We map land and patrol sites from small clearings with no runway. Multirotors run out of battery too soon, so we want an electric fixed-wing drone that takes off and lands vertically.

1. Volume: 24 aircraft a year.
2. Payload: up to 0.5 kg, looking straight down. The first camera is 56 x 56 mm and 28 mm high. It has four M3 threads on a 44 mm square in its front face and a lens 36 mm across that stands out 10 mm.
3. Flight: 40 minutes at about 20 m/s, including three minutes of hover.
4. Take-off mass with the first camera: 6 kg.
5. Lift: at least 1.4 times the weight, with full payload and a nearly flat pack.
6. Size: span 2.25 m at most. Taken down for the car, no piece may be longer than 1.4 m. The wings go on and off by hand, without tools.
7. Landing: level, at 1.5 m/s, on flat ground, without damage.
8. Environment: dry weather and the dust that it raises itself. Our fleet is matte black, so skins reach 60 °C in the sun. It must still hold its heading in hover then.
9. Power: our chargers take six-cell 22.2 V lithium packs. Packs are changed without tools.
10. Safety: one pull by hand from outside cuts all power, at least 250 mm from any propeller.
11. Ground support: it must stand on any camera tripod (1/4-20 thread) for checks, and lift straight off.
12. Maker: a small aircraft workshop with machining, sheet work, printing, woodwork, painting and electronics assembly. Its suppliers laminate, mould, cast, forge, extrude, and stock drives and tube.

The designer's answer:

## What hover, cruise and landing ask

I expect 7.5 kg with the first camera, wired and painted, and 7.8 kg with full payload. That misses the 6 kg goal, so I size for the real weight.

- Hover: 7.5 x 9.81 / 4 = 18 N a rotor.
- Boom: one rotor at its full 36 N while its partner idles.
- Landing: ½ x 7.8 x 1.5² + 7.8 x 9.81 x 0.038 = 11.7 J, with 38 mm of leg travel.
- Stall: the wing has about 0.47 m². At a lift coefficient of 1.2, 7.8 kg stalls near 15 m/s, which leaves room below a 21 m/s cruise.

## Separate rotors for lift and cruise

| Choice | Alternative | Why it loses |
|---|---|---|
| Four fixed lift rotors and one pusher | Tilting rotors | Each pivot must carry 36 N and lock in two positions |
| | Tail-sitter | Stands 1.25 m tall in the wind, and the camera looks sideways in hover |
| 381 mm lift propellers | 305 mm | Ideal hover power rises by a quarter |
| V-tail of two panels | Fin and tailplane | Three panels to build and join |
| Wings that slide on and latch | Bolted wings | Need a tool in the field |
| Sintered nylon on carbon tubes | Laminated skins | Lighter, but every section and its mirror twin needs moulds, and ribs and servo bays are bonded in afterwards |

The span is 2,010 mm. The rotors sit 428 mm each side of the centre line, at y -304 and 480 from the leading edge. Their discs clear the wing by 112 mm in front and 52 mm behind.

## Lift drives that push on their pods

The motors hang below the booms, so thrust presses each motor into its pod and doesn't pull on its screws. A 480 rpm/V motor gives 9.55 / 480 = 0.020 N m per ampere. At the controller's 35 A limit that is 0.7 N m, which I estimate gives 36 N at 8,600 rpm. Hover takes about 0.35 N m, against 0.45 rated.

The pusher is a 400 rpm/V motor with a 406 mm propeller, for about 10 N in cruise. It needs no gearing either.

The boom is a 25 x 23 mm carbon tube. Its weakest section is beside the pylon's cross bolt, where a 12 mm slot for the leads opens its top. There it sees 36 x 0.412 = 15 N m, or about 56 MPa even without help from the pylon's bonded sleeve.

## Twist in a hot black wing

A rear rotor alone twists the wing by 36 x 0.432 = 15.6 N m about the main spar. Nylon at 60 °C is too soft to take that to the body. A 3 mm aluminium rib therefore ties the two spar lines together at each end of the inner wing. It is bonded to carbon and steel but not to the nylon, which grows more with warmth. The 22 x 20 mm main spar carries the twist at 24 MPa of shear, with 60% of its plies at ±45°. At the root a steel pin 98 mm behind the spar reacts it with 159 N. The rib's 3 mm long bond to the spar sees 15,600 / (π x 22 x 3 x 11) = 6.8 MPa; its strength at 60 °C is still to be shown, or the rib needs a collar.

Twist also spoils yaw control. One newton more on one diagonal pair and one less on the other gives 4 x 0.35 / 18 = 0.08 N m of yaw from drag. I estimate that the wings' twist takes back 0.06 N m at 23 °C and 0.11 N m at 60 °C, which would reverse the control. Each pod is therefore rolled 3° about its boom, thrust inboard. That adds 4 x sin 3° x 0.39 = 0.08 N m.

## Wings that come off by hand

Each panel slides on a 19.9 mm carbon joiner. Full lift on one side, taken to the centre line, gives 72 x 0.428 = 31 N m and 85 MPa in it. A sprung plate drops 1.2 mm into the pin's groove, and a button under the wing root frees it. The electrical plug mates in the same stroke; its socket floats, so it carries no load.

## Control surfaces

Full dynamic pressure at 21 m/s (270 Pa) over a 330 x 54 mm aileron gives 0.13 N m. The servo is rated at 0.25 N m and peaks at 0.6. Its arm and the horn are both 17 mm, so the torque passes one to one. The ruddervators are smaller and use the same servo.

## Legs and cradle

Four 4 mm 7075-T6 blades, 26 mm wide at the root, store about 4.1 J each before they yield, 16.4 J in all. The lift blades stand about 75 mm above the floor. The pusher's reach 80 mm below it, so its controller parks them level and it is inhibited below 3 m.

For the tripod, the legs stand loose in four slotted plywood arms on a printed truss with a 1/4-20 bush.

## Pieces and processes at 24 a year

| Pieces | Material | Process and what it asks |
|---|---|---|
| Body, hatches, wings, tail, pylons, pods | PA12 | Powder printing, painted; lengths under 380 mm, bond faces masked |
| Spars, joiner, booms, hinge rods | Carbon fibre | Bought tube and rod, cut and drilled |
| Torque ribs, motor plates | Aluminium 6061-T6 | Laser, anodised; flat |
| Avionics deck | Aluminium 5052-H32 | Laser, anodised |
| Legs | Aluminium 7075-T6 | Laser, rolled to one radius, painted |
| Pusher mount, spinners, probe holder | Aluminium 6061-T6 | Turned; mount and spinners also drilled |
| Wing pins | Stainless 303 | Turned |
| Nose ballast, lock plates, lock springs, pushrods, boom and pod bushes | Stainless 304 | Laser, coiled, cut wire and tube |
| Battery tray, cradle arms | Plywood | Laser |
| Cradle truss | PETG | Filament printing, top face down |
| Lenses; seals; servo covers; boards | Resin; foam; ABS; FR4 | Printed; laser; laser; etched |

Skins are 0.8 mm on most of the body and wing. Ribs, collars and bosses are printed in with them.

## Power and wiring

The bought 16 Ah pack holds 355 Wh and gives 240 A. All five controllers at their limits, plus converters, draw 4 x 35 + 50 + 3 = 193 A. The controllers are screwed to the aluminium deck as their heat sink. The lift motors' leads run inside the booms, up through the pylons and along the wing to the root plugs. The leads of the ailerons' servos and of the lamps follow the wing too. The connectors of the fins, the pusher and the aileron servos have slack, so that they can be drawn out and parted.

## Build and service

Inserts, latches and legs go into the centre shell first, and the ballast into the nose; then the four body shells are bonded together. The deck, with board, controllers and autopilot, goes up through the payload hatch on four screws. The pusher, fins and wings follow. Each pylon, boom and pair of motors comes off its wing after four screws. Propellers go on last, then the isolator plug.

## Check against the brief

1. Volume: no piece that we make needs a mould, but the printing hours for two aircraft a month have yet to be worked out.
2. Payload: the balance isn't proven. The first camera fits on its four screws. At 0.5 kg the centre of gravity would come to y 70, 5 mm behind the aft limit; 100 g of steel in the nose brings it to (7.7 x 70 - 0.1 x 417) / 7.8 = y 64, only 1 mm inside the limit on estimated masses. Weighing must confirm it, or the ballast grows. To be tested in flight.
3. Flight time: to be tested. Hover takes 1,180 W x 0.05 h = 59 Wh. Then 10 N x 21 m/s at 60% drive efficiency, for 37 minutes, takes 216 Wh. That leaves about 80 Wh for avionics and reserve.
4. Mass: missed, about 7.5 kg against 6. Laminated skins would win part of it back. Will you accept 7.5 kg, or pay for their moulds to come nearer to 6?
5. Lift: 4 x 30.5 / (7.8 x 9.81) = 1.6 on a drained pack; met by estimate, thrust to be tested.
6. Size: met, 2,010 mm span and 1,252 mm for the longest piece. The wings need no tools, but 30 K away from shop temperature the last 13 mm take some 55 N more push.
7. Landing: not shown yet, with little to spare; to be drop-tested. The four legs hold 16.4 J against 11.7 J if they share it evenly, but the centre of gravity lies nearer the front pair, which takes more. With feet at y -64 and 306, and the balance at y 64, it bears 242 / 370 = 65%, or 7.6 J. Blades 22 mm wide would hold only 6.8 J; at 26 mm the pair holds 8.2 J, under a tenth more than it needs; if they bend, they must be wider. At yield each blade also puts 503 x 26 x 4² / 6 = 35 N m into its two inserts in the nylon, whose hold must be worked out. The rear legs are the same piece. A landing on one or two legs will bend them.
8. Heat and dust: both to be tested. Foam seals the hatches, but the body is vented and not watertight. Heading control at 60 °C keeps only about 0.05 N m per newton. If that is too little, the pods need more cant; if dust comes in, the open cooling slots need filters.
9. Power: met. Two thumb screws open the hatch. On the ground the pack comes out sideways under the hatch's joint with 98 - 68 = 30 mm to spare, so the change is easier on the tripod.
10. Isolator: met, about 330 mm from the nearest blade.
11. Tripod: partly missed. The thread fits and the aircraft lifts straight out, but not every tripod will do. With the first camera the centre of gravity lies 121 - 61 = 60 mm ahead of the thread, so the tripod's head must be locked and must hold some 8 kg and 4.4 N m; light tripods are ruled out. A tripod rated for 15 kg and 9 N m therefore comes with the cradle. Will you take that one in place of any tripod? It has yet to pass a tipping test, also with the pack out and with the pusher run up on it; the test sets how much throttle the pusher may have there.
12. Maker: partly met. The workshop and its suppliers cover all but anodising, spring coiling and board etching, for which sources must be found.

The weakest point in flight is the static margin. Every aircraft must be balanced, and none flown with its centre of gravity behind y 65. The trade asks for at least 5% of the chord, and y 70 may give only 3%; the missing 2% of the 240 mm chord is 5 mm. The ballast in the nose therefore holds the balance at y 64 with full payload and at (7.8 x 64 - 0.32 x 125) / 7.5 = y 61 with the first camera, which gives an estimated 5.5% or more.

The model that follows leaves out the tripod. The drop test holds up the aircraft's release for flight, and the tipping test that of the cradle.

design.py (build123d, millimetres) builds the pieces and their assembly, and ends with product, the parts list, where each made piece names the folder of its shop programs. Its other words: bodies: what moves as one, the first standing still; joins: how the copies of a body hold; joints: a tree, each at 0 in the pose drawn; stops: copies that meet at the end of a range; loops: pins that close a linkage; springs: their two ends; cables: drawn only; order: each copy with the way it comes from, and how far; show: about six seconds of the product at work; yearly: how many are made in a year; spec: the ratings, loads, sizes and flows of such a product; drives: what moves each axis; tools: tool points with their payload; balances: it walks, flies, swims or balances. Part 1 of 4:

FILE: design.py
"""Phenikaa-X VTOL-01: an electric fixed-wing drone with four lift rotors on two booms, a V-tail and a pusher.

x runs along the span (port is +x), y aft from the wing's leading edge, z up from the floor.
Its legs stand loose in a cradle, a white truss with four plywood arms, which fits any camera tripod; it lifts straight out.
"""

import math
from bisect import bisect
from functools import cache
from itertools import accumulate

from build123d import *



# ---- Fasteners and fits
GLUE = 0.2  # play across a bonded seat
CLEAR = {2: 2.2, 3: 3.4, 4: 4.5, 5: 5.3}  # clearance holes
INSERT_LENGTH = {3: 4, 4: 6}
PILOT, PILOT_CLEAR = 1.7, 2.4  # for 2.2 tapping screws
LEAD_IN = 0.6
SCREW_HEADS = {("cap", 3): (5.5, 3, 2.5), ("cap", 4): (7, 4, 3), ("button", 3): (5.7, 1.65, 2), ("button", 4): (7.6, 2.2, 2.5), ("button", 5): (9.5, 2.75, 3), ("countersunk", 3): (6.72, 0, 2), ("pan", 2.2): (4.2, 1.8, 2)}  # across, high, key
LIMITER, LIMITER_HEAD = {3: (5, 7.5), 4: (6, 9)}, 0.8  # body and head of the metal sleeves that take a screw's preload off the nylon
UP, DOWN = (Align.CENTER, Align.CENTER, Align.MIN), (Align.CENTER, Align.CENTER, Align.MAX)

# ---- Body: y, half width, crown, keel, height of the widest line
BODY = [
    (-482, 0, 104, 104, 104),
    (-465, 17, 136, 92, 119),
    (-430, 34, 160, 88, 130),
    (-380, 50, 180, 86, 139),
    (-310, 64, 198, 85, 146),
    (-180, 77, 217, 82, 151),
    (-24, 89, 228, 79, 152),
    (100, 92, 227, 78, 149),
    (230, 86, 217, 79, 145),
    (350, 75, 205, 82, 141),
    (470, 60, 190, 87, 136),
    (600, 44, 171, 91, 130),
    (724, 28, 151, 95, 123),
]
NOSE_Y, TAIL_Y, THRUST_Z = BODY[0][0], BODY[-1][0], BODY[-1][4]
BODY_FULL = 2.2  # of the sections; 2 would be an ellipse
BODY_WALL, FILLET_WALL = 0.8, 1
SEAMS = (-310, -24, 353)  # the shells are as long as the printer allows
FRAME, FRAME_DEPTH, SPIGOT, SPIGOT_WALL = 2, 7, 6, 1.8  # ring frames and spigots
ROOF_FRAME, LATCH_FRAME, AFT_FRAMES, LIGHT_FRAME = -170, 160, (262, 470), 1.4
VENT, VENT_X, VENT_PITCH, VENT_RIB, INLET_Y, OUTLET_Y = (5, 18, 2.4), (-15, -5, 5, 15), 24, 5, -398, 560  # two rows of cooling slots

# ---- Wing: x, leading edge y, trailing edge y, leading edge z, trailing edge z
WING = [(150, -5, 242, 167, 164), (840, 3, 231, 166, 164)]
TIP = [
    WING[1],
    (872, 4, 232, 166, 164),
    (900, 8, 234, 167, 165),
    (922, 17, 238, 168, 166),
    (943, 36, 243, 170, 168),
    (960, 63, 248, 172, 170),
    (975, 100, 252, 173, 171),
    (987, 140, 255, 174, 172),
    (996, 180, 258, 174, 173),
    (1002, 215, 259, 174, 174),
    (1005, 242, 258, 174, 174),
]
ROOT_X, TIP_X = WING[0][0], WING[1][0]
WING_SEAM = 490  # each wing is printed in three lengths
WING_THICK, WING_CAMBER, CAMBER_AT = 0.12, 0.025, 0.4  # of the chord
EDGE = 1.2  # thickness of the trailing edges
SKIN, TIP_SKIN, RIB, END_RIB, COLLAR, COLLAR_WALL = 0.8, 0.85, 1, 1.6, 8, 1.2
WING_FILLET = (-70, 345, 166, 42)  # where it runs out on the body: from y, to y, middle z, half height
LENS_X, LENS_Y = 873, 20

# ---- V-tail, in the plane of a fin: distance from the body's axis, leading edge y, trailing edge y
FIN_ANGLE, FIN_Z, FIN_THICK = 37, 122, 0.11
FIN = [(70, 456, 716), (125, 482, 716), (180, 508, 716), (225, 529, 716), (255, 545, 716), (274, 567, 716), (287, 596, 715), (295, 630, 714), (300, 665, 713), (303, 696, 712)]
FIN_ROOT = FIN[0][0]
FIN_PLANE = Location((0, 0, FIN_Z), (0, -FIN_ANGLE, 0))
FIN_FILLET = (424, 721, 0, 22)
FIN_SPAR_Y, FIN_SPAR_FROM, FIN_SPAR_LENGTH, FIN_RIBS = (548, 634), 30, 185, (160, 210)
TONGUE_Y, TONGUE, FIN_SCREW_AT, FIN_SCREW_SEAT, FIN_LEAD_Y = 612, (16, 14, 8), 62, -7, 587  # a screw into a tongue keeps the fin on

# ---- Spars and wing joint
SPAR_Y, SPAR_Z, SPAR_D, SPAR_BORE, SPAR_LENGTH = 48, 170.5, 22, 20, 700
JOINER_D, JOINER_BORE, JOINER_LENGTH = 19.9, 17, 600
TORQUE_RIB_R, TORQUE_RIB_T = (12.8, 9.6), 3  # radii round the two spars; one at each end of the inner wing makes the main spar carry the boom's twist, for which warm nylon is too soft
RECESS_PLAY, RECESS_LEAD_IN, WINDOW_PLAY = 0.2, 0.3, 0.6  # each lies sunk in its end face; its window clears the root plug
RECESS = TORQUE_RIB_T + RECESS_PLAY
PIN_Y, PIN_Z, THIN_SPAR_D, THIN_SPAR_BORE = 146, 170, 8, 6
PIN_D, PIN_OUT, PIN_IN, PIN_FLANGE, PIN_NOSE, PIN_TIP, GROOVE_D, GROOVE = 5.95, 18, 26, 2, 5, 1.5, 3.6, 3
MAIN_SPAR_LENGTH = SPAR_LENGTH + PIN_FLANGE  # from the root face; the rear spar begins behind the wing pin's flange
LATCH_X, LATCH_T, LATCH_SLOT, LATCH_HOLE, LATCH_TRAVEL = 142.5, 2, 2.5, 8, 2  # it catches 1.2 deep, and lets go with 0.8 to spare
LATCH_HALF, LATCH_TOP, LATCH_BOTTOM, LATCH_BUTTON, LATCH_DOWEL = 17, 4, -9, -14, (7.4, -2)  # from the pin's axis
SPRING_Y, SPRING_SEAT, SPRING_D, SPRING_WIRE, SPRING_FITTED, SPRING_FREE, SPRING_COILS = 14, -6, 5, 0.5, 12, 14.5, 6  # one each side of the pin
PIN_BUSH = (8, 6.02, 5)  # outside, bore, length; bonded in with the wing in place, so that the pin takes the wing's twist without play
PLUG_Y, PLUG_Z, PLUG = 94, 172, (18, 44, 11)  # mates as the wing slides home
PLUG_FLOAT, BARB, BARB_AT = 0.4, 1, 3  # the socket snaps into a pocket that is so much larger all round, and carries no load
PLUG_PINS = [(y, z, 3) for y in (2, 9, 16) for z in (-2.5, 2.5)] + [(-5 - 3 * k, 0, 1) for k in range(5)]
INNER_RIBS, OUTER_RIBS = (240, 330), (530, 640, 740)

# ---- Control surfaces and their servos
HINGE_D, HINGE_BORE, HINGE_GUIDE, NOSE_R, NOSE_WALL, COVE_GAP, COVE_LIP = 2, 2.6, 3, 7.3, 1.1, 0.6, 5
HINGE_BUSH = (3.5, 2.04, 3)  # outside, bore, length; the rod lines them up while their glue sets. With the ball links, a surface has 0.4 degrees of play
AILERON, AILERON_Y, AILERON_Z, AILERON_THROW = (500, 830), 180, 168.2, 20
RUDDER, RUDDER_Y, RUDDER_THROW = (83, 235), 660, 25
AILERON_GAP, RUDDER_GAP = 1.6, 0.8  # at each end; 45 K of sun lengthen the aileron by 0.9 beyond its knuckle, and the whole ruddervator by 0.7
AILERON_ROD, RUDDER_ROD = (ROOT_X + 4.5, 685), (FIN_ROOT + 4.5, 166)  # from, length; they draw out at the root
KEEPER_AT, KEEPER_SEAT, KEEPER_RECESS = 3.2, 6.5, (12, 5, 2, 7.5)  # a screw stands across each rod's end, in a recess for pliers
KNUCKLE_X, KNUCKLE_D, KNUCKLE_WIDTH, KNUCKLE_GAP = OUTER_RIBS[1], 7, 4, 0.4  # the aileron's middle bearing, which also locates it along the span
WING_BUSHES = [(AILERON[0] - AILERON_GAP, -1), (AILERON[1] + AILERON_GAP, 1), (KNUCKLE_X - KNUCKLE_WIDTH / 2, 1)]  # the x of each seat's mouth, and the way into it
AILERON_BUSHES = [(AILERON[0], 1), (AILERON[1], -1), (KNUCKLE_X - KNUCKLE_WIDTH / 2 - KNUCKLE_GAP, -1)]
FIN_BUSHES, RUDDER_BUSHES = [(RUDDER[0] - RUDDER_GAP, -1), (RUDDER[1] + RUDDER_GAP, 1)], [(RUDDER[0], 1), (RUDDER[1], -1)]
LINK_Y, LINK_Z, ARM, ARM_T = 66, 3, 17, 2.5  # servo axis to hinge; arm and horn are of one length
AILERON_BAY = Location((600, AILERON_Y - LINK_Y, AILERON_Z - LINK_Z))
RUDDER_BAY = Location((135, RUDDER_Y - LINK_Y, -LINK_Z))
SERVO_X, SERVO_Y, SERVO_T, LUG_T, LUGS = (-40, -5), (-22, 8), 10, 2, [(-22, -26), (-22, 12)]
COVER, COVER_AT, COVER_T, COVER_SEAT, COVER_SLOT = (68, 50, 4), (-19, -7), 1, -5.7, (5, 20)
COVER_SCREWS = [(COVER_AT[0] + x, COVER_AT[1] + y) for x in (-29, 29) for y in (-19, 19)]
BALL_D, BALL_OFF, BALL_STUD, BALL_LINK, LINK_THREAD = 4.8, 4.6, 5.5, (7.5, 3.4, 4.4), (5.5, 14)  # the link's eye, its width and shank; its thread, from the ball
ROD_D, ROD_LENGTH, ROD_THREAD = 2, 50, 9  # screws stiffly into both links, which sets the neutral; it can't come out while they are on their balls
SERVO_PLUG, FIN_PLUG_AT = (8, 4, 28), 36  # follows the fin out through the hole in its root
AILERON_PLUG_AT = (AILERON_BAY * Pos(SERVO_X[0], -6, 11)).position  # the aileron servo's connector lies above it, in reach through the bay's opening

# ---- Booms, pylons and pods
BOOM_X, BOOM_Z, BOOM_D, BOOM_BORE = 428, 114, 25, 23
FRONT_Y, REAR_Y = -304, 480  # lift rotors
CANT = 3  # every pod is rolled so far about its boom, thrust inboard: the side force turns the aircraft the same way as the rotor's drag does
POD = [(-48, 0, 2, 2, 2), (-44, 8, 6, -1, 2), (-33, 18, 11, -4, 1), (-16, 25, 15, -7, 0), (0, 28, 16, -8, 0), (16, 25, 16, -10, 0), (30, 18, 15, -12, 0), (42, 10, 10, -9, 0)]  # as BODY, from the motor's axis
POD_FULL, POD_COLLAR_D, POD_SOCKET, POD_END, POD_BOLT_Y, POD_ROOF, POD_SEAT, POD_NUT = 2.8, 30, 32, 72, 57, 7, 10.2, -15
POD_FACET, POD_VENT = ((18, 14), (28, 1)), (20, 3, 8.5)  # x, z of the creases on each shoulder; length, sill and head of the cooling slot between them
BOOM_LENGTH, BOOM_MID = REAR_Y - FRONT_Y - 2 * POD_SOCKET, (FRONT_Y + REAR_Y) / 2
PYLON_Y, PYLON_LENGTH, PYLON_WIDTH, PYLON_TOP, SLEEVE_D, SLEEVE_LENGTH, BOLT_FACE = 118, 168, 29, 41, 30, 112, 14
EAR_X, EAR_Y, EAR_WIDTH, EAR_T, PYLON_PEGS = 21, 48, 12, 6, (-70, 70)  # the pylon's screws stand beside the boom, under the wing
PYLON_SCREWS = [(x, y) for x in (-EAR_X, EAR_X) for y in (-EAR_Y, EAR_Y)]
POD_HEAD, POD_BUSH_LENGTH = POD_COLLAR_D / 2 - 0.35, 28  # the countersunk bolt's top; its bush reaches from the nut to its head
BOOM_BUSH, POD_BUSH, BOOM_SEAT = (6, 4.4), (5, 3.4), BOOM_D + 0.25  # pylon and pods are bonded on in a jig; each bolt is tight on its bush, which pins the joint
MOTOR_PLUG, MOTOR_PINS = (20, 8, 17), (3.5, 6, 7)  # MR60: housing; across, pitch and length of its three pins
PYLON_PLUGS, THROAT, THROAT_Y = (-14, 14), (10, 30, 3), (-21, 21)  # the motors' plugs come up through the throats and sit across them; they mate as the pylon goes on
PLATE_D, PLATE_T = 46, 2  # spreads the motor's heat and load

# ---- Motors and propellers
BELL_D, STATOR_D, BASE_D, BASE_T, SHAFT_D, SEAT_D, PEG_AT = 46.4, 41, 40, 4, 6, 20, 7
LIFT_STACK, PUSHER_STACK, OVER_STACK = 14, 20, 15
MOTOR_PCD, MOTOR_OPENING = 25, 9  # four M3, as on all 41 mm outrunners
MOTOR_HOLES = [(x * MOTOR_PCD / math.sqrt(8), y * MOTOR_PCD / math.sqrt(8)) for x in (-1, 1) for y in (-1, 1)]
BEARING = (6, 13, 5)  # 686 ZZ
HUB_D, HUB_T, STUD = 22, 8, 14
BLADE = [(7, 14, 6), (20, 19, 5), (35, 30, 4), (55, 39, 3.6), (75, 41, 3.3), (100, 37, 3), (130, 29, 2.3), (160, 21, 1.7), (180, 13, 1.2), (190, 6, 0.8)]  # radius, chord, thickness
LIFT_PROP, PUSHER_PROP = (381, 140, 1), (406, 254, 0.85)  # diameter, pitch, share of BLADE's chord
SPINNER_D, SPINNER_LENGTH, SPINNER_RIM, SPINNER_TIP, SPINNER_R = 18, 15, 2, 4, 24
SPINNER_THREAD, SPINNER_DRILL, TOMMY_D, TOMMY_AT = 7.5, 9, 2.5, 12.3
TOMMY_SPOT_D, TOMMY_SPOT_X = 3, 3  # the drill starts on a spot face; its twin opposite keeps the balance
MOUNT_Y, MOUNT_D, MOUNT_BORE, MOUNT_LENGTH, MOUNT_PLATE, MOUNT_VENT, MOUNT_VENT_AT = 712, 50, 40, 12, 3, 8, 15
MOUNT_SCREW_AT, MOUNT_SCREW_R, MOUNT_SCREW_WAYS = 7.5, 29, [(1, 0, 0), (-1, 0, 0), (0, 0, -1)]
ROTORS = {  # x, y, angle of the blades as they stand, 1 if it turns anticlockwise seen from above
    "front port rotor": (BOOM_X, FRONT_Y, 53, 1),
    "front starboard rotor": (-BOOM_X, FRONT_Y, 146, -1),
    "rear port rotor": (BOOM_X, REAR_Y, 150, -1),
    "rear starboard rotor": (-BOOM_X, REAR_Y, 100, 1),
}
PUSHER_ANGLE = 13

# In 7075-T6 each springs 38 mm and stores 4.1 J before it yields; the front pair, which bears 65%, takes a landing at 1.55 m/s
LEG_T, LEG_WIDE, LEG_NARROW, LEG_FLAT, LEG_R, LEG_ARC, LEG_TIP = 4, 26, 8, 50, 178, 57, 10
LEG_X, LEG_Y, LEG_Z, LEG_SPLAY, LEG_SCREWS = 22, (16, 226), 93, 23, (8, 24)
LEG_RIB, KEEL_RIB, FLOOR_Z, FLOORS = (4, 15), 3, 104, [(-16, 30.5), (211.5, AFT_FRAMES[0])]  # ribs tie each pair of legs together and to two floors
LEG_BEND_END = Pos(LEG_FLAT, 0, -LEG_R) * Rot(0, LEG_ARC, 0) * Pos(0, 0, LEG_R)
FOOT_R = LEG_Z + (LEG_BEND_END * Pos(LEG_TIP, 0, 0)).position.Z
LEGS = [Location((side * LEG_X, y, LEG_Z), (0, 0, 90 - side * (90 - way * LEG_SPLAY))) for side in (1, -1) for y, way in zip(LEG_Y, (-1, 1))]

# ---- Cradle; the front port arm is given from the middle of the truss
CRADLE_Y, CRADLE_TOP, CRADLE_PLY = sum(LEG_Y) / 2, 34, 6
CRADLE_ARM = [(86, -118, 3), (199, -222, 18), (226, -206, 14), (226, -164, 20), (104, -74, 10), (86, -74, 3)]  # x, y, corner radius
CRADLE_SCREWS, CRADLE_NUT = [(98, -98), (98, -82)], 10  # through bolts
CRADLE_SLOT, CRADLE_PLAY = 18, 2
TRUSS, TRUSS_TOP, TRUSS_DEPTH, TRUSS_BAR, TRUSS_DIAGONAL, TRUSS_HUB, TRUSS_BOSS = 208, CRADLE_TOP - 2 * CRADLE_PLY, 17, 7, 11, 40, 11.6
TRUSS_HORN = [(98, -104), (124, -104), (124, -94), (98, -77)]  # props the arm 26 beyond its screws
TRIPOD_THREAD, TRIPOD_BUSH, TRIPOD_FLANGE = (6.35, 1.27), 9, (14, 1.5)  # 1/4-20, as on every camera tripod

# ---- Air data probe
PROBE_Z, PROBE_D, PROBE_TIP, MAST_Y, MAST_LENGTH = 65, 6, -481, -352, 40
HOLDER_D, HOLDER_LENGTH, HOLDER_SPIGOT_D, HOLDER_SPIGOT, HOLDER_BORE = 10, 30, 8, 10, 6.1

# ---- Hatches in the belly (from y, to y, height of the joint, width of the opening)
BATTERY_HATCH, PAYLOAD_HATCH = (-301, -38, 98, 73), (32, 210, 101, 123)
HATCH_SCREW_X, HATCH_SCREW_IN = {BATTERY_HATCH: (0,), PAYLOAD_HATCH: (-40, 40)}, 5
HATCH_END, HATCH_GAP, HATCH_FLANGE, HATCH_RIM, HATCH_BOSS = 15, 0.4, 3.2, 2.2, 4
HATCH_KEY = (14, 4, 3)  # x, across, high: a peg at the front end, so that a hatch seats one way only
THUMB_SEAT, THUMB_LENGTH, THUMB_COLLAR, THUMB_HEAD = 82, 20, (6, 5), (12, 2.5)  # two DIN 464 M3 thumb screws shut the battery hatch
THUMB_PLAY = 1  # across each one's hole and wells: the two stand 253 apart, and the prints differ by up to 0.75 over that length
RETAINER, RETAINER_ROOM = (6, 2.95, 0.6), 8  # a nylon washer on each one's thread keeps it in the hatch
SEAL_WIDTH, SEAL_T, SEAL_GROOVE = 4, 3, 2  # very soft foam, squeezed by a third; it keeps out dust that the rotors raise, but the body is vented and not watertight

# ---- Equipment
PLY = 3
VOLTS, LIFT_AMPS, PUSHER_AMPS = 22.2, 35, 50  # the pack, and the limits of the speed controllers
BATTERY, BATTERY_Y, STRAP, STRAP_Y = (68, 214, 68), -261, (20, 1.5), (-272, -176)  # with the nose ballast this puts the centre of gravity at 26 to 27% of the chord
BALLAST, BALLAST_Y, BALLAST_Z = (30, 53, 8), -421, 127  # 100 g of steel on a web in the nose; it goes in between the battery's two stops
BATTERY_STOP, RUNNER_X, RUNNER_T, RUNNER_GAP = BATTERY_Y - BATTERY[1] / 2 - 0.5, 16, 1.6, 3  # two runners lead its front end to a stop in the nose, with room for a swollen pack
BATTERY_BACK, BUTTRESS, HANDLE = BATTERY_Y + BATTERY[1] / 2, (36, 24, 122), (16, 66, 14)  # a buttress on the hatch (wide, long, top) stops it aft; it is lifted by a loop of webbing
TRAY_Z, TRAY_Y, TRAY_WIDTH, TRAY_LEDGE, BATTERY_PLUG_Y = 174, (-304, -32), 96, (8, 1.6), -62
MAIN_PLUG, MAIN_NOSE, MAIN_PIN, MAIN_PITCH, MAIN_FLANGE = (27, 13, 16), 12, 8, 13, (33, 15, 2)  # QS8: the live half is always the socket
ISOLATOR_Y, ISOLATOR_Z = -5, 96  # a bridge plug in the plus lead, pulled from outside, 330 from the nearest blade
DECK_Z, DECK_T, DECK_Y, DECK_WIDTH = 152, 1.5, (49, 193), 120  # the deck drops out through the payload hatch, with all that it carries
DECK_TOP, BEAM_DEPTH = DECK_Z + DECK_T, 11
DECK_SCREWS = [(side * x, y) for x, y in ((55, 54), (30, 188.5)) for side in (1, -1)]
BOARD, BOARD_Y, STANDOFF, STANDOFF_D = (100, 70, 1.6), 84, 14, 4.2
BOARD_Z = DECK_TOP - STANDOFF
BOARD_SCREWS = [(x, y) for x in (-44, 44) for y in (71, 113)]
PLUS_TERMINAL, MINUS_TERMINAL, TERMINAL_HOLE = (0, 57), (-20, 57), 6.4  # x, y; their plated holes
SOLDER_NUT = (9, 4, 6.3, 0.9)  # body and pilot of their M5 nuts, which are soldered to the pads on the board's back
LUG, LUG_BARREL = (11, 1.5), (7, 10, 22)  # across and thickness of the ring; across, from and to of the barrel
PUSHER_PADS, LIFT_PADS = [(-34.5, 60), (-45.5, 60)], [(x, 112) for x in (8, 17, 26, 35)]  # plus and minus in turn; the lift pads also to starboard
WIRE_HOLES = [*((spot, TERMINAL_HOLE) for spot in (PLUS_TERMINAL, MINUS_TERMINAL)), *((spot, 3.75) for spot in PUSHER_PADS), *(((side * x, y), 3) for x, y in LIFT_PADS for side in (1, -1))]
WING_PORT, TAIL_PORT, PILOT_PORT = (45, 84), (45, 99), (0, 88)  # sockets on the board's face; the first two also to starboard
DECK_GROMMETS = [*PUSHER_PADS, (53.5, 68)]
LAMP_BOARD, LAMP_AT = (20, 9, 1.6), (887, 168)
AUTOPILOT, AUTOPILOT_Y, DAMPER, DAMPER_AT = (44, 80, 15), 104, (14, 14, 3), (13, 24)
PILOT_PORT_X, PILOT_PORT_Y = 13, (-32, -16, 0, 16, 32)  # three rows of sockets in its top
LIFT_ESC, LIFT_ESC_X, LIFT_ESC_Y, PUSHER_ESC, PUSHER_ESC_AT = (26, 52, 10), (15, -15, 45, -45), 158, (32, 64, 12), (-40, 104)  # x in the order of ROTORS
ESC_HOLES, ESC_THREAD = (-18, 14), 5.5  # two M3 in each controller's base hold it to the deck, its heat sink
LIFT_ESC_SCREWS, PUSHER_ESC_SCREWS = [(x, LIFT_ESC_Y + y) for x in LIFT_ESC_X for y in ESC_HOLES], [(PUSHER_ESC_AT[0], PUSHER_ESC_AT[1] + y) for y in ESC_HOLES]
RADIO, RADIO_AT, RECEIVER, RECEIVER_AT = (26, 50, 10), (38, 104), (18, 32, 8), (0, 170)
AERIAL, AERIAL_ELBOW = (5, 45), (7, 10, 5.5)  # across, long; across, behind the radio, above the deck. It stands upright, with the deck as its ground plane
CAMERA, CAMERA_Y, CAMERA_Z, CAMERA_HOLES, CAMERA_LENS, LENS_SEAL = (56, 56, 28), 125, 90, 44, (36, 10), (46, 38)
CAMERA_SCREWS = [(x * CAMERA_HOLES / 2, CAMERA_Y + y * CAMERA_HOLES / 2) for x in (-1, 1) for y in (-1, 1)]
SHELF_Z, SHELF_T, GNSS, GNSS_Y = 178, 1.2, (50, 14), 316  # the compass lies 200 behind the power board and 450 behind the battery
AIRSPEED, AIRSPEED_AT = (20, 24, 8), (28, -50)  # under the tray, over the end of the battery hatch
SWITCH_Y, SWITCH_Z, SWITCH_D, SWITCH_PANEL, SWITCH_LENGTH = 290, 83.5, 12, 3, 18


# ---------------------------------------------------------------- tools


def block(x0, x1, y0, y1, z0, z1):
    return Solid.make_box(x1 - x0, y1 - y0, z1 - z0, Plane(origin=(x0, y0, z0)))


def slab(y0, y1):
    """Everything between two stations of the body."""
    return block(-400, 400, y0, y1, -50, 400)


def rod(d, start, end):
    way = Vector(end) - Vector(start)
    return Solid.make_cylinder(d / 2, way.length, Plane(start, z_dir=way))


def socket(d, mouth, floor):
    """A bore with a lead-in at its mouth."""
    way = Vector(floor) - Vector(mouth)
    outline = [(0, 0, -1), (d / 2 + LEAD_IN, 0, -1), (d / 2 + LEAD_IN, 0, 0), (d / 2, 0, LEAD_IN), (d / 2, 0, way.length), (0, 0, way.length)]
    return Plane(mouth, z_dir=way) * Solid.revolve(Face(Wire.make_polygon(outline)), 360, Axis.Z)


def insert_hole(size, mouth, way):
    """For a heat-set insert, with room for the screw's tip under it."""
    return rod(size + 1, mouth, Vector(mouth) + Vector(way) * (INSERT_LENGTH[size] + 2))


def pad(plane, width, height, radius, depth):
    """A rounded rectangle about the plane's origin, drawn out along its normal."""
    outline = Face.make_rect(width, height)
    return plane * Solid.extrude(outline.fillet_2d(radius, outline.vertices()), (0, 0, depth))


def paired(*shapes):
    """Port features and their starboard twins."""
    return [*shapes, *(shape.mirror(Plane.YZ) for shape in shapes)]


def less(shape, *tools):
    return Compound(Compound(shape.solids()).cut(*tools).solids())


def common(shape, tool):
    return Compound(shape.intersect(tool).solids())


# ---------------------------------------------------------------- outer shapes


def batten(knots, rows):
    """A spline sprung through rows of sizes: gives the row at any place between the knots."""
    columns = range(len(rows[0]))
    bends = [[0.0 for _ in columns] for _ in rows]
    for _ in range(30):
        for k in range(1, len(rows) - 1):
            a, b = knots[k] - knots[k - 1], knots[k + 1] - knots[k]
            for i in columns:
                turn = (rows[k + 1][i] - rows[k][i]) / b - (rows[k][i] - rows[k - 1][i]) / a
                bends[k][i] = (6 * turn - a * bends[k - 1][i] - b * bends[k + 1][i]) / (2 * (a + b))

    def row(t):
        k = max(1, min(bisect(knots, t), len(knots) - 1))
        step = knots[k] - knots[k - 1]
        a, b = (knots[k] - t) / step, (t - knots[k - 1]) / step
        return [a * rows[k - 1][i] + b * rows[k][i] + ((a**3 - a) * bends[k - 1][i] + (b**3 - b) * bends[k][i]) * step**2 / 6 for i in columns]

    return row


def evenly(rows, count, share=1.0):
    """Rows at even steps along their first two sizes, over a share of the whole length."""
    knots = [0, *accumulate(math.dist(a[:2], b[:2]) for a, b in zip(rows, rows[1:]))]
    row = batten(knots, rows)
    return [row(knots[-1] * share * k / count) for k in range(count + 1)]


def streamline(rows):
    """The batten of a body with a round nose: it runs by the root of the distance from the nose."""
    row = batten([math.sqrt(r[0] - rows[0][0]) for r in rows], [r[1:] for r in rows])
    return lambda y: row(math.sqrt(y - rows[0][0]))


BODY_LINES = streamline(BODY)


def body_row(y, inset=0.0):
    """Half width, crown, keel and widest line at a station, so far under the skin."""
    (half, crown, keel, mid), ahead = BODY_LINES(y), BODY_LINES(y + 0.1)
    steep = [inset * math.hypot(1, (b - a) / 0.1) for a, b in zip((half, crown, keel), ahead)]
    return half - steep[0], crown - steep[1], keel + steep[2], mid


def oval(y, row, full, count=24):
    half, crown, keel, mid = row
    points = []
    for k in range(count):
        across, up = math.sin(2 * math.pi * k / count), -math.cos(2 * math.pi * k / count)
        size = (abs(across) ** full + abs(up) ** full) ** (-1 / full)
        points.append((half * across * size, y, mid + (crown - mid if up > 0 else mid - keel) * up * size))
    return Wire([Edge.make_spline(points, periodic=True, parameters=list(range(count + 1)))])


def body_section(y, inset=0.0):
    return oval(y, body_row(y, inset), BODY_FULL)


def in_body(point, inset):
    half, crown, keel, mid = body_row(point.Y, inset)
    high = crown - mid if point.Z > mid else mid - keel
    return abs(point.X / half) ** BODY_FULL + abs((point.Z - mid) / high) ** BODY_FULL < 1


@cache
def hull(inset=0.0):
    """The body without its fillets; with an inset, the room in it."""
    first, last, count = 2.2 * math.sqrt(inset) + 0.5, math.sqrt(TAIL_Y + inset - NOSE_Y), 40
    return Solid.make_loft([body_section(NOSE_Y + (first + (last - first) * k / count) ** 2, inset) for k in range(count + 1)])


def window(y, inset, y0, y1):
    """The opening in the ring frame at a station."""
    return Solid.extrude(Face(body_section(y, inset)).translate((0, y0 - y, 0)), (0, y1 - y0, 0))


def aerofoil(row, thick, camber, inset=0.0, edge=EDGE, count=11):
    """Points of a NACA four-digit section, from the trailing edge over the top, round the nose and back."""
    x, nose_y, tail_y, nose_z, tail_z = row
    chord = tail_y - nose_y

    def half(u):
        return 5 * thick * chord * (0.2969 * math.sqrt(u) - 0.126 * u - 0.3516 * u**2 + 0.2843 * u**3 - 0.1036 * u**4) + edge / 2 * u

    def point(s):
        u = s * s
        bow = 1 - ((u - CAMBER_AT) / (CAMBER_AT if u < CAMBER_AT else 1 - CAMBER_AT)) ** 2
        return Vector(x, nose_y + u * chord, nose_z + (tail_z - nose_z) * u + camber * chord * bow + math.copysign(half(u), s))

    end = max(k / 2000 for k in range(2001) if half(k / 2000) > inset + 0.5) if inset else 1
    places = [math.sqrt(end) * k / count for k in range(count, -count - 1, -1)]
    return [point(s) + Vector(1, 0, 0).cross(point(s - 1e-4) - point(s + 1e-4)).normalized() * inset for s in places]


def loop(points):
    return Wire([Edge.make_spline(points, parameters=list(range(len(points)))), Edge.make_line(points[-1], points[0])])


def wing_row(x):
    share = (x - ROOT_X) / (TIP_X - ROOT_X)
    return [a + (b - a) * share for a, b in zip(*WING)]


@cache
def wing(x0, x1, inset=0.0):
    return Solid.make_loft([loop(aerofoil(wing_row(x), WING_THICK, WING_CAMBER, inset)) for x in (x0, x1)], ruled=True)


@cache
def wing_tip(inset=0.0):
    return Solid.make_loft([loop(aerofoil(row, WING_THICK, WING_CAMBER, inset)) for row in evenly(TIP, 26, 0.75 if inset else 1)]).translate((-inset, 0, 0))


@cache
def fin(inset=0.0):
    return Solid.make_loft([loop(aerofoil((*row, 0, 0), FIN_THICK, 0, inset)) for row in evenly(FIN, 22, 0.8 if inset else 1)]).translate((-inset, 0, 0))


def root_fillet(root, foot, place, sink, steps=6):
    """Flares from a root section into the body, which it meets along an oval foot, sink under the skin."""
    y0, y1, z, high = foot
    inner_x, count = 18, len(root) // 2

    def skin_x(y, z):
        low, top = 0, 200
        for _ in range(24):
            middle = (low + top) / 2
            low, top = (middle, top) if in_body((place * Pos(middle, y, z)).position, sink) else (low, middle)
        return low

    rails = []
    for k, start in enumerate(root):
        turn = 0.96 * math.pi * (count - k) / count
        y, up = y0 + (y1 - y0) * (1 - math.cos(turn)) / 2, z + high * math.sin(turn) * (1 + 0.25 * math.cos(turn))
        toe = Vector(skin_x(y, up), y, up)
        slope = (skin_x(y + (start.Y - y) / 20, up + (start.Z - up) / 20) - toe.X) * 20
        rails.append((start, Vector(min(toe.X + slope, start.X - 3), start.Y, start.Z), toe))
    rings = [loop([a * (1 - t) ** 2 + b * (2 * t * (1 - t)) + c * t**2 for a, b, c in rails]) for t in (k / steps for k in range(steps + 1))]
    inside = loop([Vector(inner_x, toe.Y, toe.Z) for _, _, toe in rails])
    faces = [Face(rings[0]), *Shell.make_loft(rings).faces(), *Shell.make_loft([rings[-1], inside], ruled=True).faces(), Face(inside)]
    return place * Solid(Shell(faces)).fix()


@cache
def wing_fillet(inset=0.0):
    y0, y1, z, high = WING_FILLET
    foot = (y0 + 14, y1 - 50, z, high - 4) if inset else WING_FILLET
    return root_fillet(aerofoil(wing_row(ROOT_X - END_RIB * bool(inset)), WING_THICK, WING_CAMBER, inset), foot, Location(), inset + 1 if inset else 0.6)


@cache
def fin_fillet(inset=0.0):
    y0, y1, z, high = FIN_FILLET
    foot = (y0 + 14, y1 - 26, z, high - 3) if inset else FIN_FILLET
    return root_fillet(aerofoil((FIN_ROOT - END_RIB * bool(inset), *FIN[0][1:], 0, 0), FIN_THICK, 0, inset), foot, FIN_PLANE, inset + 1 if inset else 0.6)


@cache
def outside():
    return hull().fuse(*paired(wing_fillet(), fin_fillet()))


@cache
def inside():
    return hull(BODY_WALL).fuse(*paired(wing_fillet(FILLET_WALL), fin_fillet(FILLET_WALL)))


def streamline_plan(length, width, z0, z1, blunt=3):
    """A strut that is pointed fore and aft, about the origin."""
    corners = [(blunt / 2, -length / 2, z0), (blunt / 2, length / 2, z0), (-blunt / 2, length / 2, z0), (-blunt / 2, -length / 2, z0)]
    edges = [Edge.make_three_point_arc(corners[0], (width / 2, 0, z0), corners[1]), Edge.make_line(corners[1], corners[2]), Edge.make_three_point_arc(corners[2], (-width / 2, 0, z0), corners[3]), Edge.make_line(corners[3], corners[0])]
    return Solid.extrude(Face(Wire(edges)), (0, 0, z1 - z0))


# ---------------------------------------------------------------- body


def ring_frame(y0, y1, depth=FRAME_DEPTH, at=None):
    return less(slab(y0, y1), window((y0 + y1) / 2 if at is None else at, depth, y0 - 1, y1 + 1))


def seam_frame(y, way, spigot):
    """The ring frame at a seam, in the shell that lies on that side of it."""
    return ring_frame(*sorted((y - way * 2, y + way * FRAME)), FRAME_DEPTH + (GLUE + SPIGOT_WALL) * spigot, y)


def spigot(y, way):
    """The tapered lip that enters the next shell's frame."""
    lip = Solid.make_loft([body_section(y, FRAME_DEPTH + GLUE), body_section(y, FRAME_DEPTH + GLUE + LEAD_IN).translate((0, way * SPIGOT, 0))], ruled=True)
    return less(lip, window(y, FRAME_DEPTH + GLUE + SPIGOT_WALL, y - SPIGOT - 1, y + SPIGOT + 1))


def vents(y):
    """Cooling slots in the keel."""
    return [pad(Plane(origin=(x, y + row * VENT_PITCH / 2, 70)), *VENT, 27) for x in VENT_X for row in (-1, 1)]


def vent_ribs(y):
    """Ribs behind the bars between the slots, so that they bear a finger."""
    top, bars = body_row(y)[2] + VENT_RIB, [(a + b) / 2 for a, b in zip(VENT_X, VENT_X[1:])]
    return [block(-40, 40, y - 1, y + 1, 0, top + 3), *(block(x - 1, x + 1, y - VENT_PITCH - 4, y + VENT_PITCH + 4, 0, top) for x in bars)]


def hatch_screws(hatch):
    y0, y1, z, _ = hatch
    return [(x, y, z) for x in HATCH_SCREW_X[hatch] for y in (y0 + HATCH_SCREW_IN, y1 - HATCH_SCREW_IN)]


def hatch_key(hatch, grow=0.0):
    (y0, _, z, _), (x, d, high) = hatch, HATCH_KEY
    return rod(d + 2 * grow, (x, y0 + HATCH_SCREW_IN, z - 1), (x, y0 + HATCH_SCREW_IN, z + high + 2 * grow))


def hatch_opening(hatch, grow, z0, z1):
    y0, y1, z, width = hatch
    return pad(Plane(origin=(0, (y0 + y1) / 2, z + z0)), width + 2 * grow, y1 - y0 - 2 * HATCH_END + 2 * grow, 6 + grow, z1 - z0)


def coaming(hatch):
    """The flange, end walls and insert bosses round a hatch."""
    y0, y1, z, _ = hatch
    return [block(-150, 150, y0 - 1.5, y1 + 1.5, 0, z + HATCH_FLANGE), *(rod(8, at, (at[0], at[1], z + INSERT_LENGTH[3] + 0.5)) for at in hatch_screws(hatch))]


def hatch_well(hatch):
    """The hatch's place, the opening, the seal's groove and the insert holes."""
    y0, y1, z, _ = hatch
    groove = less(hatch_opening(hatch, 1.3 + SEAL_WIDTH + 0.3, -1, SEAL_GROOVE), hatch_opening(hatch, 1, -2, 2))
    return [block(-150, 150, y0, y1, 0, z), hatch_opening(hatch, 0, -1, HATCH_FLANGE + 0.5), groove, hatch_key(hatch, HATCH_GAP), *(insert_hole(3, at, (0, 0, 1)) for at in hatch_screws(hatch))]


def make_nose_shell():
    seam, hose_y = SEAMS[0], MAST_Y + MAST_LENGTH / 2
    runner_end, runner_top = seam - SPIGOT - 2, TRAY_Z - BATTERY[2] - RUNNER_GAP
    ramp = [(BATTERY_STOP - 1, 0), (runner_end, 0), (runner_end, runner_top - 6), (runner_end - 12, runner_top), (BATTERY_STOP - 1, runner_top)]
    runner = Solid.extrude(Face(Wire.make_polygon([(RUNNER_X, y, z) for y, z in ramp])), (RUNNER_T, 0, 0))
    stop = block(RUNNER_X, 100, BATTERY_STOP - FRAME, BATTERY_STOP, 0, TRAY_Z - BATTERY[2] / 2)
    doubler = block(-RUNNER_X - 1, RUNNER_X + 1, MAST_Y - 8, seam - 1, 0, 89)  # over the mast
    ballast_web = block(-BALLAST[0] / 2 - 2, BALLAST[0] / 2 + 2, BALLAST_Y - FRAME, BALLAST_Y, 0, 250)  # open at both sides, to let the powder out
    with BuildPart() as shell:
        with BuildSketch(Plane.XY.offset(PROBE_Z)):  # the probe's nacelle
            with BuildLine():
                ThreePointArc((HOLDER_D / 2 + 1, MAST_Y), (6.5, hose_y), (1, MAST_Y + MAST_LENGTH))
                Polyline((1, MAST_Y + MAST_LENGTH), (0, MAST_Y + MAST_LENGTH), (0, MAST_Y), (HOLDER_D / 2 + 1, MAST_Y))
            make_face()
        revolve(axis=Axis((0, 0, PROBE_Z), (0, 1, 0)))
        add(Pos(0, hose_y - 1, 0) * streamline_plan(MAST_LENGTH - 5, 10, PROBE_Z, PROBE_Z + 30, 1.5))  # its mast
        add(common(hull(), slab(NOSE_Y - 1, seam)))
        add(less(common(hull(BODY_WALL), slab(NOSE_Y, seam + 1)), seam_frame(seam, -1, False), doubler, ballast_web, *vent_ribs(INLET_Y), *paired(runner, stop)), mode=Mode.SUBTRACT)
        add(socket(HOLDER_SPIGOT_D + GLUE, (0, MAST_Y, PROBE_Z), (0, MAST_Y + HOLDER_SPIGOT + 0.5, PROBE_Z)), mode=Mode.SUBTRACT)
        add(pad(Plane(origin=(0, hose_y - 3, PROBE_Z - 2)), 6, 16, 2, 30), mode=Mode.SUBTRACT)  # way for the two hoses
        add(vents(INLET_Y), mode=Mode.SUBTRACT)  # cooling air enters here
    return shell.part


def make_front_shell():
    y0, y1 = SEAMS[:2]
    edge, (wide, thick) = TRAY_WIDTH / 2, TRAY_LEDGE
    windows = [pad(Plane(origin=(edge + 14, TRAY_Y[1] - y, TRAY_Z - 5)), 20, 48, 5, 10) for y in (34, 90)]
    ledge = less(block(edge - wide, 120, y0, TRAY_Y[1], TRAY_Z - thick, TRAY_Z), *windows)
    guide = block(edge + 0.3, edge + 1.8, y0, TRAY_Y[1], TRAY_Z - 1, TRAY_Z + PLY)
    stop = block(edge - wide, edge + 1, y0, TRAY_Y[0], TRAY_Z - 1, TRAY_Z + PLY)
    bow = common(ring_frame(ROOF_FRAME, ROOF_FRAME + LIGHT_FRAME), block(-150, 150, y0, y1, TRAY_Z - 1, 250))
    kept = [seam_frame(y0, 1, True), seam_frame(y1, -1, True), bow, *paired(ledge, guide, stop), *coaming(BATTERY_HATCH)]
    with BuildPart() as shell:
        add(common(outside(), slab(y0, y1)))
        add(less(common(inside(), slab(y0 - 1, y1 + 1)), *kept), mode=Mode.SUBTRACT)
        add([spigot(y0, -1), spigot(y1, 1)])
        add(hatch_well(BATTERY_HATCH), mode=Mode.SUBTRACT)
    return shell.part


def plug_pocket(way, play):
    """The seat of a root connector, with the window for its leads behind it."""
    depth, width, height = PLUG
    face = Plane((ROOT_X, PLUG_Y, PLUG_Z), x_dir=(0, 1, 0), z_dir=(way, 0, 0))
    return [pad(face, width + play, height + play, 2, depth), pad(face, width - 4, height - 3, 2, depth + 3)]


def plug_boss(way):
    x0, x1 = sorted((ROOT_X - way, ROOT_X + way * (PLUG[0] + 2)))
    return block(x0, x1, PLUG_Y - PLUG[1] / 2 - 2, PLUG_Y + PLUG[1] / 2 + 2, PLUG_Z - PLUG[2] / 2 - 1.4, PLUG_Z + PLUG[2] / 2 + 1.4)


def latch_pocket():
    """The wing pin's bore, the lock plate's slot, the springs' bores and the dowel's hole."""
    dowel = Vector(ROOT_X, PIN_Y + LATCH_DOWEL[0], PIN_Z + LATCH_DOWEL[1])
    return [
        socket(PIN_BUSH[0] + GLUE, (ROOT_X, PIN_Y, PIN_Z), (ROOT_X - PIN_BUSH[2], PIN_Y, PIN_Z)),
        rod(PIN_D + 0.45, (ROOT_X, PIN_Y, PIN_Z), (ROOT_X - PIN_OUT - 4, PIN_Y, PIN_Z)),
        block(LATCH_X - LATCH_SLOT / 2, LATCH_X + LATCH_SLOT / 2, PIN_Y - LATCH_HALF - 0.4, PIN_Y + LATCH_HALF + 0.4, PIN_Z - 25, PIN_Z + LATCH_TOP + LATCH_TRAVEL),
        *(rod(SPRING_D + 0.6, (LATCH_X, y, PIN_Z - 25), (LATCH_X, y, PIN_Z + SPRING_SEAT + SPRING_FITTED)) for y in (PIN_Y - SPRING_Y, PIN_Y + SPRING_Y)),
        rod(2 + GLUE, dowel, dowel - Vector(12, 0, 0)),
    ]

def make_centre_shell():
    y0, y1 = SEAMS[1:]
    frames = [seam_frame(y0, 1, False), seam_frame(y1, -1, False), *(ring_frame(y - LIGHT_FRAME / 2, y + LIGHT_FRAME / 2) for y in (SPAR_Y, LATCH_FRAME, AFT_FRAMES[0]))]
    (front_x, front_y), (_, rear_y) = DECK_SCREWS[::2]
    beams = [block(-ROOT_X, ROOT_X, y - FRAME / 2, y + FRAME / 2, DECK_TOP, DECK_TOP + deep) for y, deep in ((front_y, 6), (rear_y, BEAM_DEPTH))]
    beams += [rod(8, (x, y, DECK_TOP), (x, y, DECK_TOP + 7.5)) for x, y in DECK_SCREWS]
    beams += paired(rod(JOINER_D + 4, (front_x - 12, SPAR_Y, SPAR_Z), (front_x - 5, SPAR_Y, SPAR_Z)), block(front_x - 12, front_x - 5, SPAR_Y + 2, front_y + 0.5, DECK_TOP + 1, SPAR_Z))  # the front beam hangs on the joiner
    beams += [block(-ROOT_X, ROOT_X, GNSS_Y - 14, GNSS_Y + 14, SHELF_Z, SHELF_Z + SHELF_T), block(-ROOT_X, ROOT_X, GNSS_Y, GNSS_Y + SHELF_T, SHELF_Z - 6, SHELF_Z + 0.5)]  # the compass's shelf
    sleeve = rod(JOINER_D + 4, (100, SPAR_Y, SPAR_Z), (ROOT_X, SPAR_Y, SPAR_Z))
    latch_boss = block(LATCH_X - 8, ROOT_X, PIN_Y - LATCH_HALF - 2.5, PIN_Y + LATCH_HALF + 2.5, PIN_Z - 30, PIN_Z + 30)
    leg_bosses = [place * block(-3, 44, -LEG_WIDE / 2 - 2.5, LEG_WIDE / 2 + 2.5, -25, LEG_T / 2 + 2) for place in LEGS]
    leg_bosses += [place * rod(10, (x, 0, 0), (x, 0, LEG_T / 2 + 9.5)) for place in LEGS for x in LEG_SCREWS]
    leg_bosses += [place * block(-LEG_X / math.cos(math.radians(LEG_SPLAY)) - 1, 40, -LEG_RIB[0] / 2, LEG_RIB[0] / 2, -25, LEG_RIB[1]) for place in LEGS]
    floors = [block(-150, 150, y - FRAME / 2, y + FRAME / 2, 0, FLOOR_Z) for pair in FLOORS for y in pair] + [block(-KEEL_RIB / 2, KEEL_RIB / 2, *pair, 0, FLOOR_Z) for pair in FLOORS]
    switch_boss = rod(SWITCH_D + 10, (0, SWITCH_Y, 60), (0, SWITCH_Y, SWITCH_Z + SWITCH_PANEL))
    belly = Plane(origin=(0, ISOLATOR_Y, 60))
    isolator_boss = [pad(belly, MAIN_FLANGE[0] + 4, MAIN_FLANGE[1] + 4, 3, ISOLATOR_Z + 4 - 60), pad(belly, MAIN_PLUG[0] + 3.4, MAIN_PLUG[1] + 3.4, 2, ISOLATOR_Z + 13 - 60)]
    kept = [*frames, *beams, *paired(sleeve, latch_boss, plug_boss(-1)), *leg_bosses, *floors, switch_boss, *isolator_boss, *coaming(PAYLOAD_HATCH)]
    cuts = [rod(JOINER_D + GLUE, (-ROOT_X - 1, SPAR_Y, SPAR_Z), (ROOT_X + 1, SPAR_Y, SPAR_Z)), *hatch_well(PAYLOAD_HATCH)]
    barb_windows = block(ROOT_X - BARB_AT - 4, ROOT_X - BARB_AT + 0.1, PLUG_Y - PLUG[1] / 2 - 3, PLUG_Y + PLUG[1] / 2 + 3, PLUG_Z - 3.2, PLUG_Z + 3.2)
    cuts += paired(*plug_pocket(-1, 2 * PLUG_FLOAT), barb_windows, *latch_pocket()) + [insert_hole(3, (x, y, DECK_TOP), (0, 0, 1)) for x, y in DECK_SCREWS]
    cuts += [pad(belly, MAIN_FLANGE[0] + 2 * GLUE, MAIN_FLANGE[1] + 2 * GLUE, 1, ISOLATOR_Z + MAIN_FLANGE[2] - 60), pad(belly, MAIN_PLUG[0] + GLUE, MAIN_PLUG[1] + GLUE, 0.2, ISOLATOR_Z + MAIN_PLUG[2] - 60)]
    for place in LEGS:
        cuts.append(place * block(0, LEG_FLAT, -LEG_WIDE / 2 - 0.25, LEG_WIDE / 2 + 0.25, -LEG_T / 2 - 0.4, LEG_T / 2))
        cuts += [place * cut for x in LEG_SCREWS for cut in (rod(8.4, (x, 0, -30), (x, 0, 0)), insert_hole(4, (x, 0, LEG_T / 2), (0, 0, 1)))]
    cuts += [rod(SWITCH_D + 5, (0, SWITCH_Y, 60), (0, SWITCH_Y, SWITCH_Z)), rod(SWITCH_D + 0.3, (0, SWITCH_Y, 60), (0, SWITCH_Y, SWITCH_Z + 5))]
    with BuildPart() as shell:
        add(common(outside(), slab(y0, y1)))
        add(less(common(inside(), slab(y0 - 1, y1 + 1)), *kept), mode=Mode.SUBTRACT)
        add(cuts, mode=Mode.SUBTRACT)
    return shell.part


def countersunk(top, way, depth):
    """The seat of an M3 countersunk screw whose head's face lies at top, facing way."""
    outline = [(0, 0, 8), (3.5, 0, 8), (3.5, 0, 0.14), (CLEAR[3] / 2, 0, -1.66), (CLEAR[3] / 2, 0, -depth), (0, 0, -depth)]
    return Plane(top, z_dir=way) * Solid.revolve(Face(Wire.make_polygon(outline)), 360, Axis.Z)


def make_tail_shell():
    seam, shoulder = SEAMS[2], MOUNT_Y - MOUNT_LENGTH
    long, wide, thick = TONGUE
    fin_bosses = [rod(THIN_SPAR_D + 3.5, (FIN_SPAR_FROM - 2, y, 0), (FIN_ROOT, y, 0)) for y in FIN_SPAR_Y]
    fin_bosses += [block(FIN_SPAR_FROM + 4, FIN_ROOT, y - 1, y + 1, -20, 20) for y in FIN_SPAR_Y]
    fin_bosses.append(block(FIN_ROOT - long - 2, FIN_ROOT, TONGUE_Y - wide / 2 - 2, TONGUE_Y + wide / 2 + 2, -20, thick / 2 + 2))
    fin_cuts = [socket(THIN_SPAR_D + GLUE, (FIN_ROOT, y, 0), (FIN_SPAR_FROM - 0.5, y, 0)) for y in FIN_SPAR_Y]
    fin_cuts += [
        block(FIN_ROOT - long - 0.5, FIN_ROOT + 1, TONGUE_Y - wide / 2 - 0.25, TONGUE_Y + wide / 2 + 0.25, -thick / 2, thick / 2 + 0.4),
        rod(6.2, (FIN_SCREW_AT, TONGUE_Y, -30), (FIN_SCREW_AT, TONGUE_Y, FIN_SCREW_SEAT)),
        rod(CLEAR[3], (FIN_SCREW_AT, TONGUE_Y, -30), (FIN_SCREW_AT, TONGUE_Y, 0)),
        rod(10, (FIN_ROOT - 5, FIN_LEAD_Y, 0), (FIN_ROOT + 1, FIN_LEAD_Y, 0)),
    ]
    kept = [seam_frame(seam, 1, True), ring_frame(AFT_FRAMES[1], AFT_FRAMES[1] + LIGHT_FRAME), slab(shoulder - 3, TAIL_Y + 5), *vent_ribs(OUTLET_Y), *paired(*(FIN_PLANE * boss for boss in fin_bosses))]
    kept += [block(-40, 40, y - FRAME / 2, y + FRAME / 2, FIN_Z + 11, 250) for y in FIN_SPAR_Y]  # half bulkheads tie the two fins together
    cuts = [socket(MOUNT_D + 0.3, (0, TAIL_Y, THRUST_Z), (0, shoulder, THRUST_Z)), rod(MOUNT_BORE + 4, (0, shoulder - 5, THRUST_Z), (0, shoulder + 1, THRUST_Z))]
    cuts += [countersunk(Vector(0, MOUNT_Y - MOUNT_SCREW_AT, THRUST_Z) + Vector(way) * MOUNT_SCREW_R, way, 6) for way in MOUNT_SCREW_WAYS]
    cuts += vents(OUTLET_Y)  # cooling air leaves here and round the motor
    with BuildPart() as shell:
        add(common(outside(), slab(seam, TAIL_Y + 1)))
        add(less(common(inside(), slab(seam - 1, TAIL_Y + 2)), *kept), mode=Mode.SUBTRACT)
        add(spigot(seam, -1))
        add(cuts + paired(*(FIN_PLANE * cut for cut in fin_cuts)), mode=Mode.SUBTRACT)
    return shell.part


def hatch_shell(hatch, screws, kept=(), added=(), cuts=(), hole=CLEAR[3], well=6.6):
    """screws: x, y, the top of the boss and the seat of the head; hole and well take their shanks and heads."""
    y0, y1, z, _ = hatch
    room = common(hull(BODY_WALL), block(-150, 150, y0 + 1.6, y1 - 1.6, 0, z - HATCH_RIM))
    with BuildPart() as cover:
        add(common(hull(), block(-150, 150, y0 + HATCH_GAP, y1 - HATCH_GAP, 0, z)))
        add([hatch_opening(hatch, -HATCH_GAP, 0, 2.5), hatch_key(hatch)])  # the lip that locates it
        add(less(room, *kept, *(rod(9, (x, y, 60), (x, y, top)) for x, y, top, _ in screws)), mode=Mode.SUBTRACT)
        add(hatch_opening(hatch, -1.6, -HATCH_RIM - 0.5, 3), mode=Mode.SUBTRACT)
        for feature in added:
            add(feature)
        wells = [cut for x, y, top, seat in screws for cut in (rod(well, (x, y, 60), (x, y, seat)), rod(hole, (x, y, seat - 1), (x, y, top + 0.5)))]
        add([*wells, *cuts], mode=Mode.SUBTRACT)
    return cover.part


def make_battery_hatch():
    (wide, long, top), face, screws = BUTTRESS, BATTERY_BACK + DAMPER[2], hatch_screws(BATTERY_HATCH)
    sill = BATTERY_HATCH[2] - HATCH_RIM - 1
    ribs = [block(-150, 150, y, y + FRAME, 0, 150) for y in (face, face + long)] + paired(block(wide / 2 - FRAME, wide / 2, face, face + long, 0, 150))
    gusset = Solid.extrude(Face(Wire.make_polygon([(wide / 2 - FRAME, y, z) for y, z in ((face, sill), (face + long, sill), (face + FRAME, top), (face, top))])), (FRAME, 0, 0))
    buttress = [block(-wide / 2, wide / 2, face, face + FRAME, sill, top), *paired(gusset)]
    seats = [rod(8.6, (x, y, THUMB_SEAT), (x, y, z - 1)) for x, y, z in screws]
    rooms = [rod(RETAINER[0] + THUMB_PLAY, (x, y, z - RETAINER_ROOM), (x, y, z + 1)) for x, y, z in screws]
    return hatch_shell(BATTERY_HATCH, [(*at, THUMB_SEAT) for at in screws], ribs, buttress + seats, rooms, hole=3 + THUMB_PLAY, well=THUMB_COLLAR[0] + THUMB_PLAY)


def make_payload_hatch():
    bosses = [(x, y, CAMERA_Z, CAMERA_Z - HATCH_BOSS) for x, y in CAMERA_SCREWS] + [(x, y, z, z - HATCH_BOSS) for x, y, z in hatch_screws(PAYLOAD_HATCH)]
    collar, bore = (rod(d, (0, CAMERA_Y, 60), (0, CAMERA_Y, z)) for d, z in zip(LENS_SEAL, (CAMERA_Z - SEAL_GROOVE, CAMERA_Z)))
    return hatch_shell(PAYLOAD_HATCH, bosses, [collar], cuts=[bore])


def hatch_seal(hatch):
    y0, y1, _, width = hatch
    with BuildPart() as seal:
        with BuildSketch():
            for grow, mode in ((1.3 + SEAL_WIDTH, Mode.ADD), (1.3, Mode.SUBTRACT)):
                RectangleRounded(width + 2 * grow, y1 - y0 - 2 * HATCH_END + 2 * grow, 6 + grow, mode=mode)
        extrude(amount=SEAL_T)
    return seal.part


def make_battery_seal():
    return hatch_seal(BATTERY_HATCH)


def make_payload_seal():
    return hatch_seal(PAYLOAD_HATCH)


def make_lens_seal():
    return tube(*LENS_SEAL, SEAL_T)


def make_nose_ballast():
    """Origin in the middle of the face that is bonded to the web."""
    with BuildPart() as plate:
        with BuildSketch():
            RectangleRounded(*BALLAST[:2], 3)
        extrude(amount=BALLAST[2])
    return plate.part


def make_battery_tray():
    with BuildPart() as tray:
        with BuildSketch():
            with Locations((0, sum(TRAY_Y) / 2)):
                RectangleRounded(TRAY_WIDTH, TRAY_Y[1] - TRAY_Y[0], 3)
            for y in STRAP_Y:  # the straps stay on the tray; the battery slides forward in them to its stop
                with Locations((0, y)), GridLocations(BATTERY[0] + STRAP[1], 0, 2, 1):
                    SlotOverall(STRAP[0] + 5, 4, rotation=90, mode=Mode.SUBTRACT)
            for y, long in ((sum(STRAP_Y) / 2, 68), (STRAP_Y[1] + 60, 90)):
                with Locations((0, y)):
                    RectangleRounded(52, long, 8, mode=Mode.SUBTRACT)
        extrude(amount=PLY)
    return tray.part


def make_avionics_deck():
    """It spreads the controllers' heat: with them it takes 210 J/K, so their 20 W of a three-minute hover warm it by 17 K at most."""
    with BuildPart() as deck:
        with BuildSketch():
            with Locations((0, sum(DECK_Y) / 2)):
                RectangleRounded(DECK_WIDTH, DECK_Y[1] - DECK_Y[0], 5)
            with Locations((0, AUTOPILOT_Y)):
                RectangleRounded(40, 30, 4, mode=Mode.SUBTRACT)
            with Locations((10, DECK_Y[0] + 14)):
                RectangleRounded(64, 14, 4, mode=Mode.SUBTRACT)
            with Locations((RADIO_AT[0], RADIO_AT[1] - 8)):
                RectangleRounded(20, 18, 4, mode=Mode.SUBTRACT)
            with Locations(*DECK_GROMMETS):
                Circle(MOUNT_VENT / 2, mode=Mode.SUBTRACT)
            with Locations(*BOARD_SCREWS):
                Circle(STANDOFF_D / 2, mode=Mode.SUBTRACT)
            with Locations(*DECK_SCREWS, *LIFT_ESC_SCREWS, *PUSHER_ESC_SCREWS):
                Circle(CLEAR[3] / 2, mode=Mode.SUBTRACT)
        extrude(amount=DECK_T)
    return deck.part


def make_leg():
    """Origin at its inner end, in the middle of its thickness."""
    steps = 8
    stations = [(Pos(LEG_FLAT, 0, -LEG_R) * Rot(0, LEG_ARC * k / steps, 0) * Pos(0, 0, LEG_R), LEG_WIDE + (LEG_NARROW - LEG_WIDE) * k / steps) for k in range(steps + 1)]
    with BuildPart() as leg:
        add(Solid.make_loft([place * Wire.make_rect(width, LEG_T, Plane.YZ) for place, width in stations]))
        Box(LEG_FLAT, LEG_WIDE, LEG_T, align=(Align.MIN, Align.CENTER, Align.CENTER))
        with Locations(LEG_BEND_END):
            Box(LEG_TIP, LEG_NARROW, LEG_T, align=(Align.MIN, Align.CENTER, Align.CENTER))
        with Locations(*[(x, 0) for x in LEG_SCREWS]):
            Hole(CLEAR[4] / 2)
    return leg.part


def make_cradle_arm():
    """Origin over the middle of the truss. The leg passes aslant through the slot of two such plies, and rests on its inner end; the foot clears its outer end."""
    arc_z = LEG_Z - LEG_R
    inner = math.sqrt((LEG_R - LEG_T / 2) ** 2 - (CRADLE_TOP - arc_z) ** 2)
    outer = (LEG_BEND_END * Pos(LEG_TIP, 0, 0)).position.X - LEG_FLAT + FOOT_R + CRADLE_PLAY
    with BuildPart() as arm:
        with BuildSketch() as outline:
            Polygon(*[corner[:2] for corner in CRADLE_ARM], align=None)
            for x, y, radius in CRADLE_ARM:
                fillet(outline.vertices().sort_by_distance((x, y, 0))[0], radius)
            with Locations(Pos(LEG_X, LEG_Y[0] - CRADLE_Y) * Rot(0, 0, -LEG_SPLAY) * Pos(LEG_FLAT + inner, 0)):
                Rectangle(outer - inner, CRADLE_SLOT, align=(Align.MIN, Align.CENTER), mode=Mode.SUBTRACT)
            with Locations(*CRADLE_SCREWS):
                Circle(CLEAR[4] / 2, mode=Mode.SUBTRACT)
        extrude(amount=CRADLE_PLY / 2, both=True)
    return arm.part
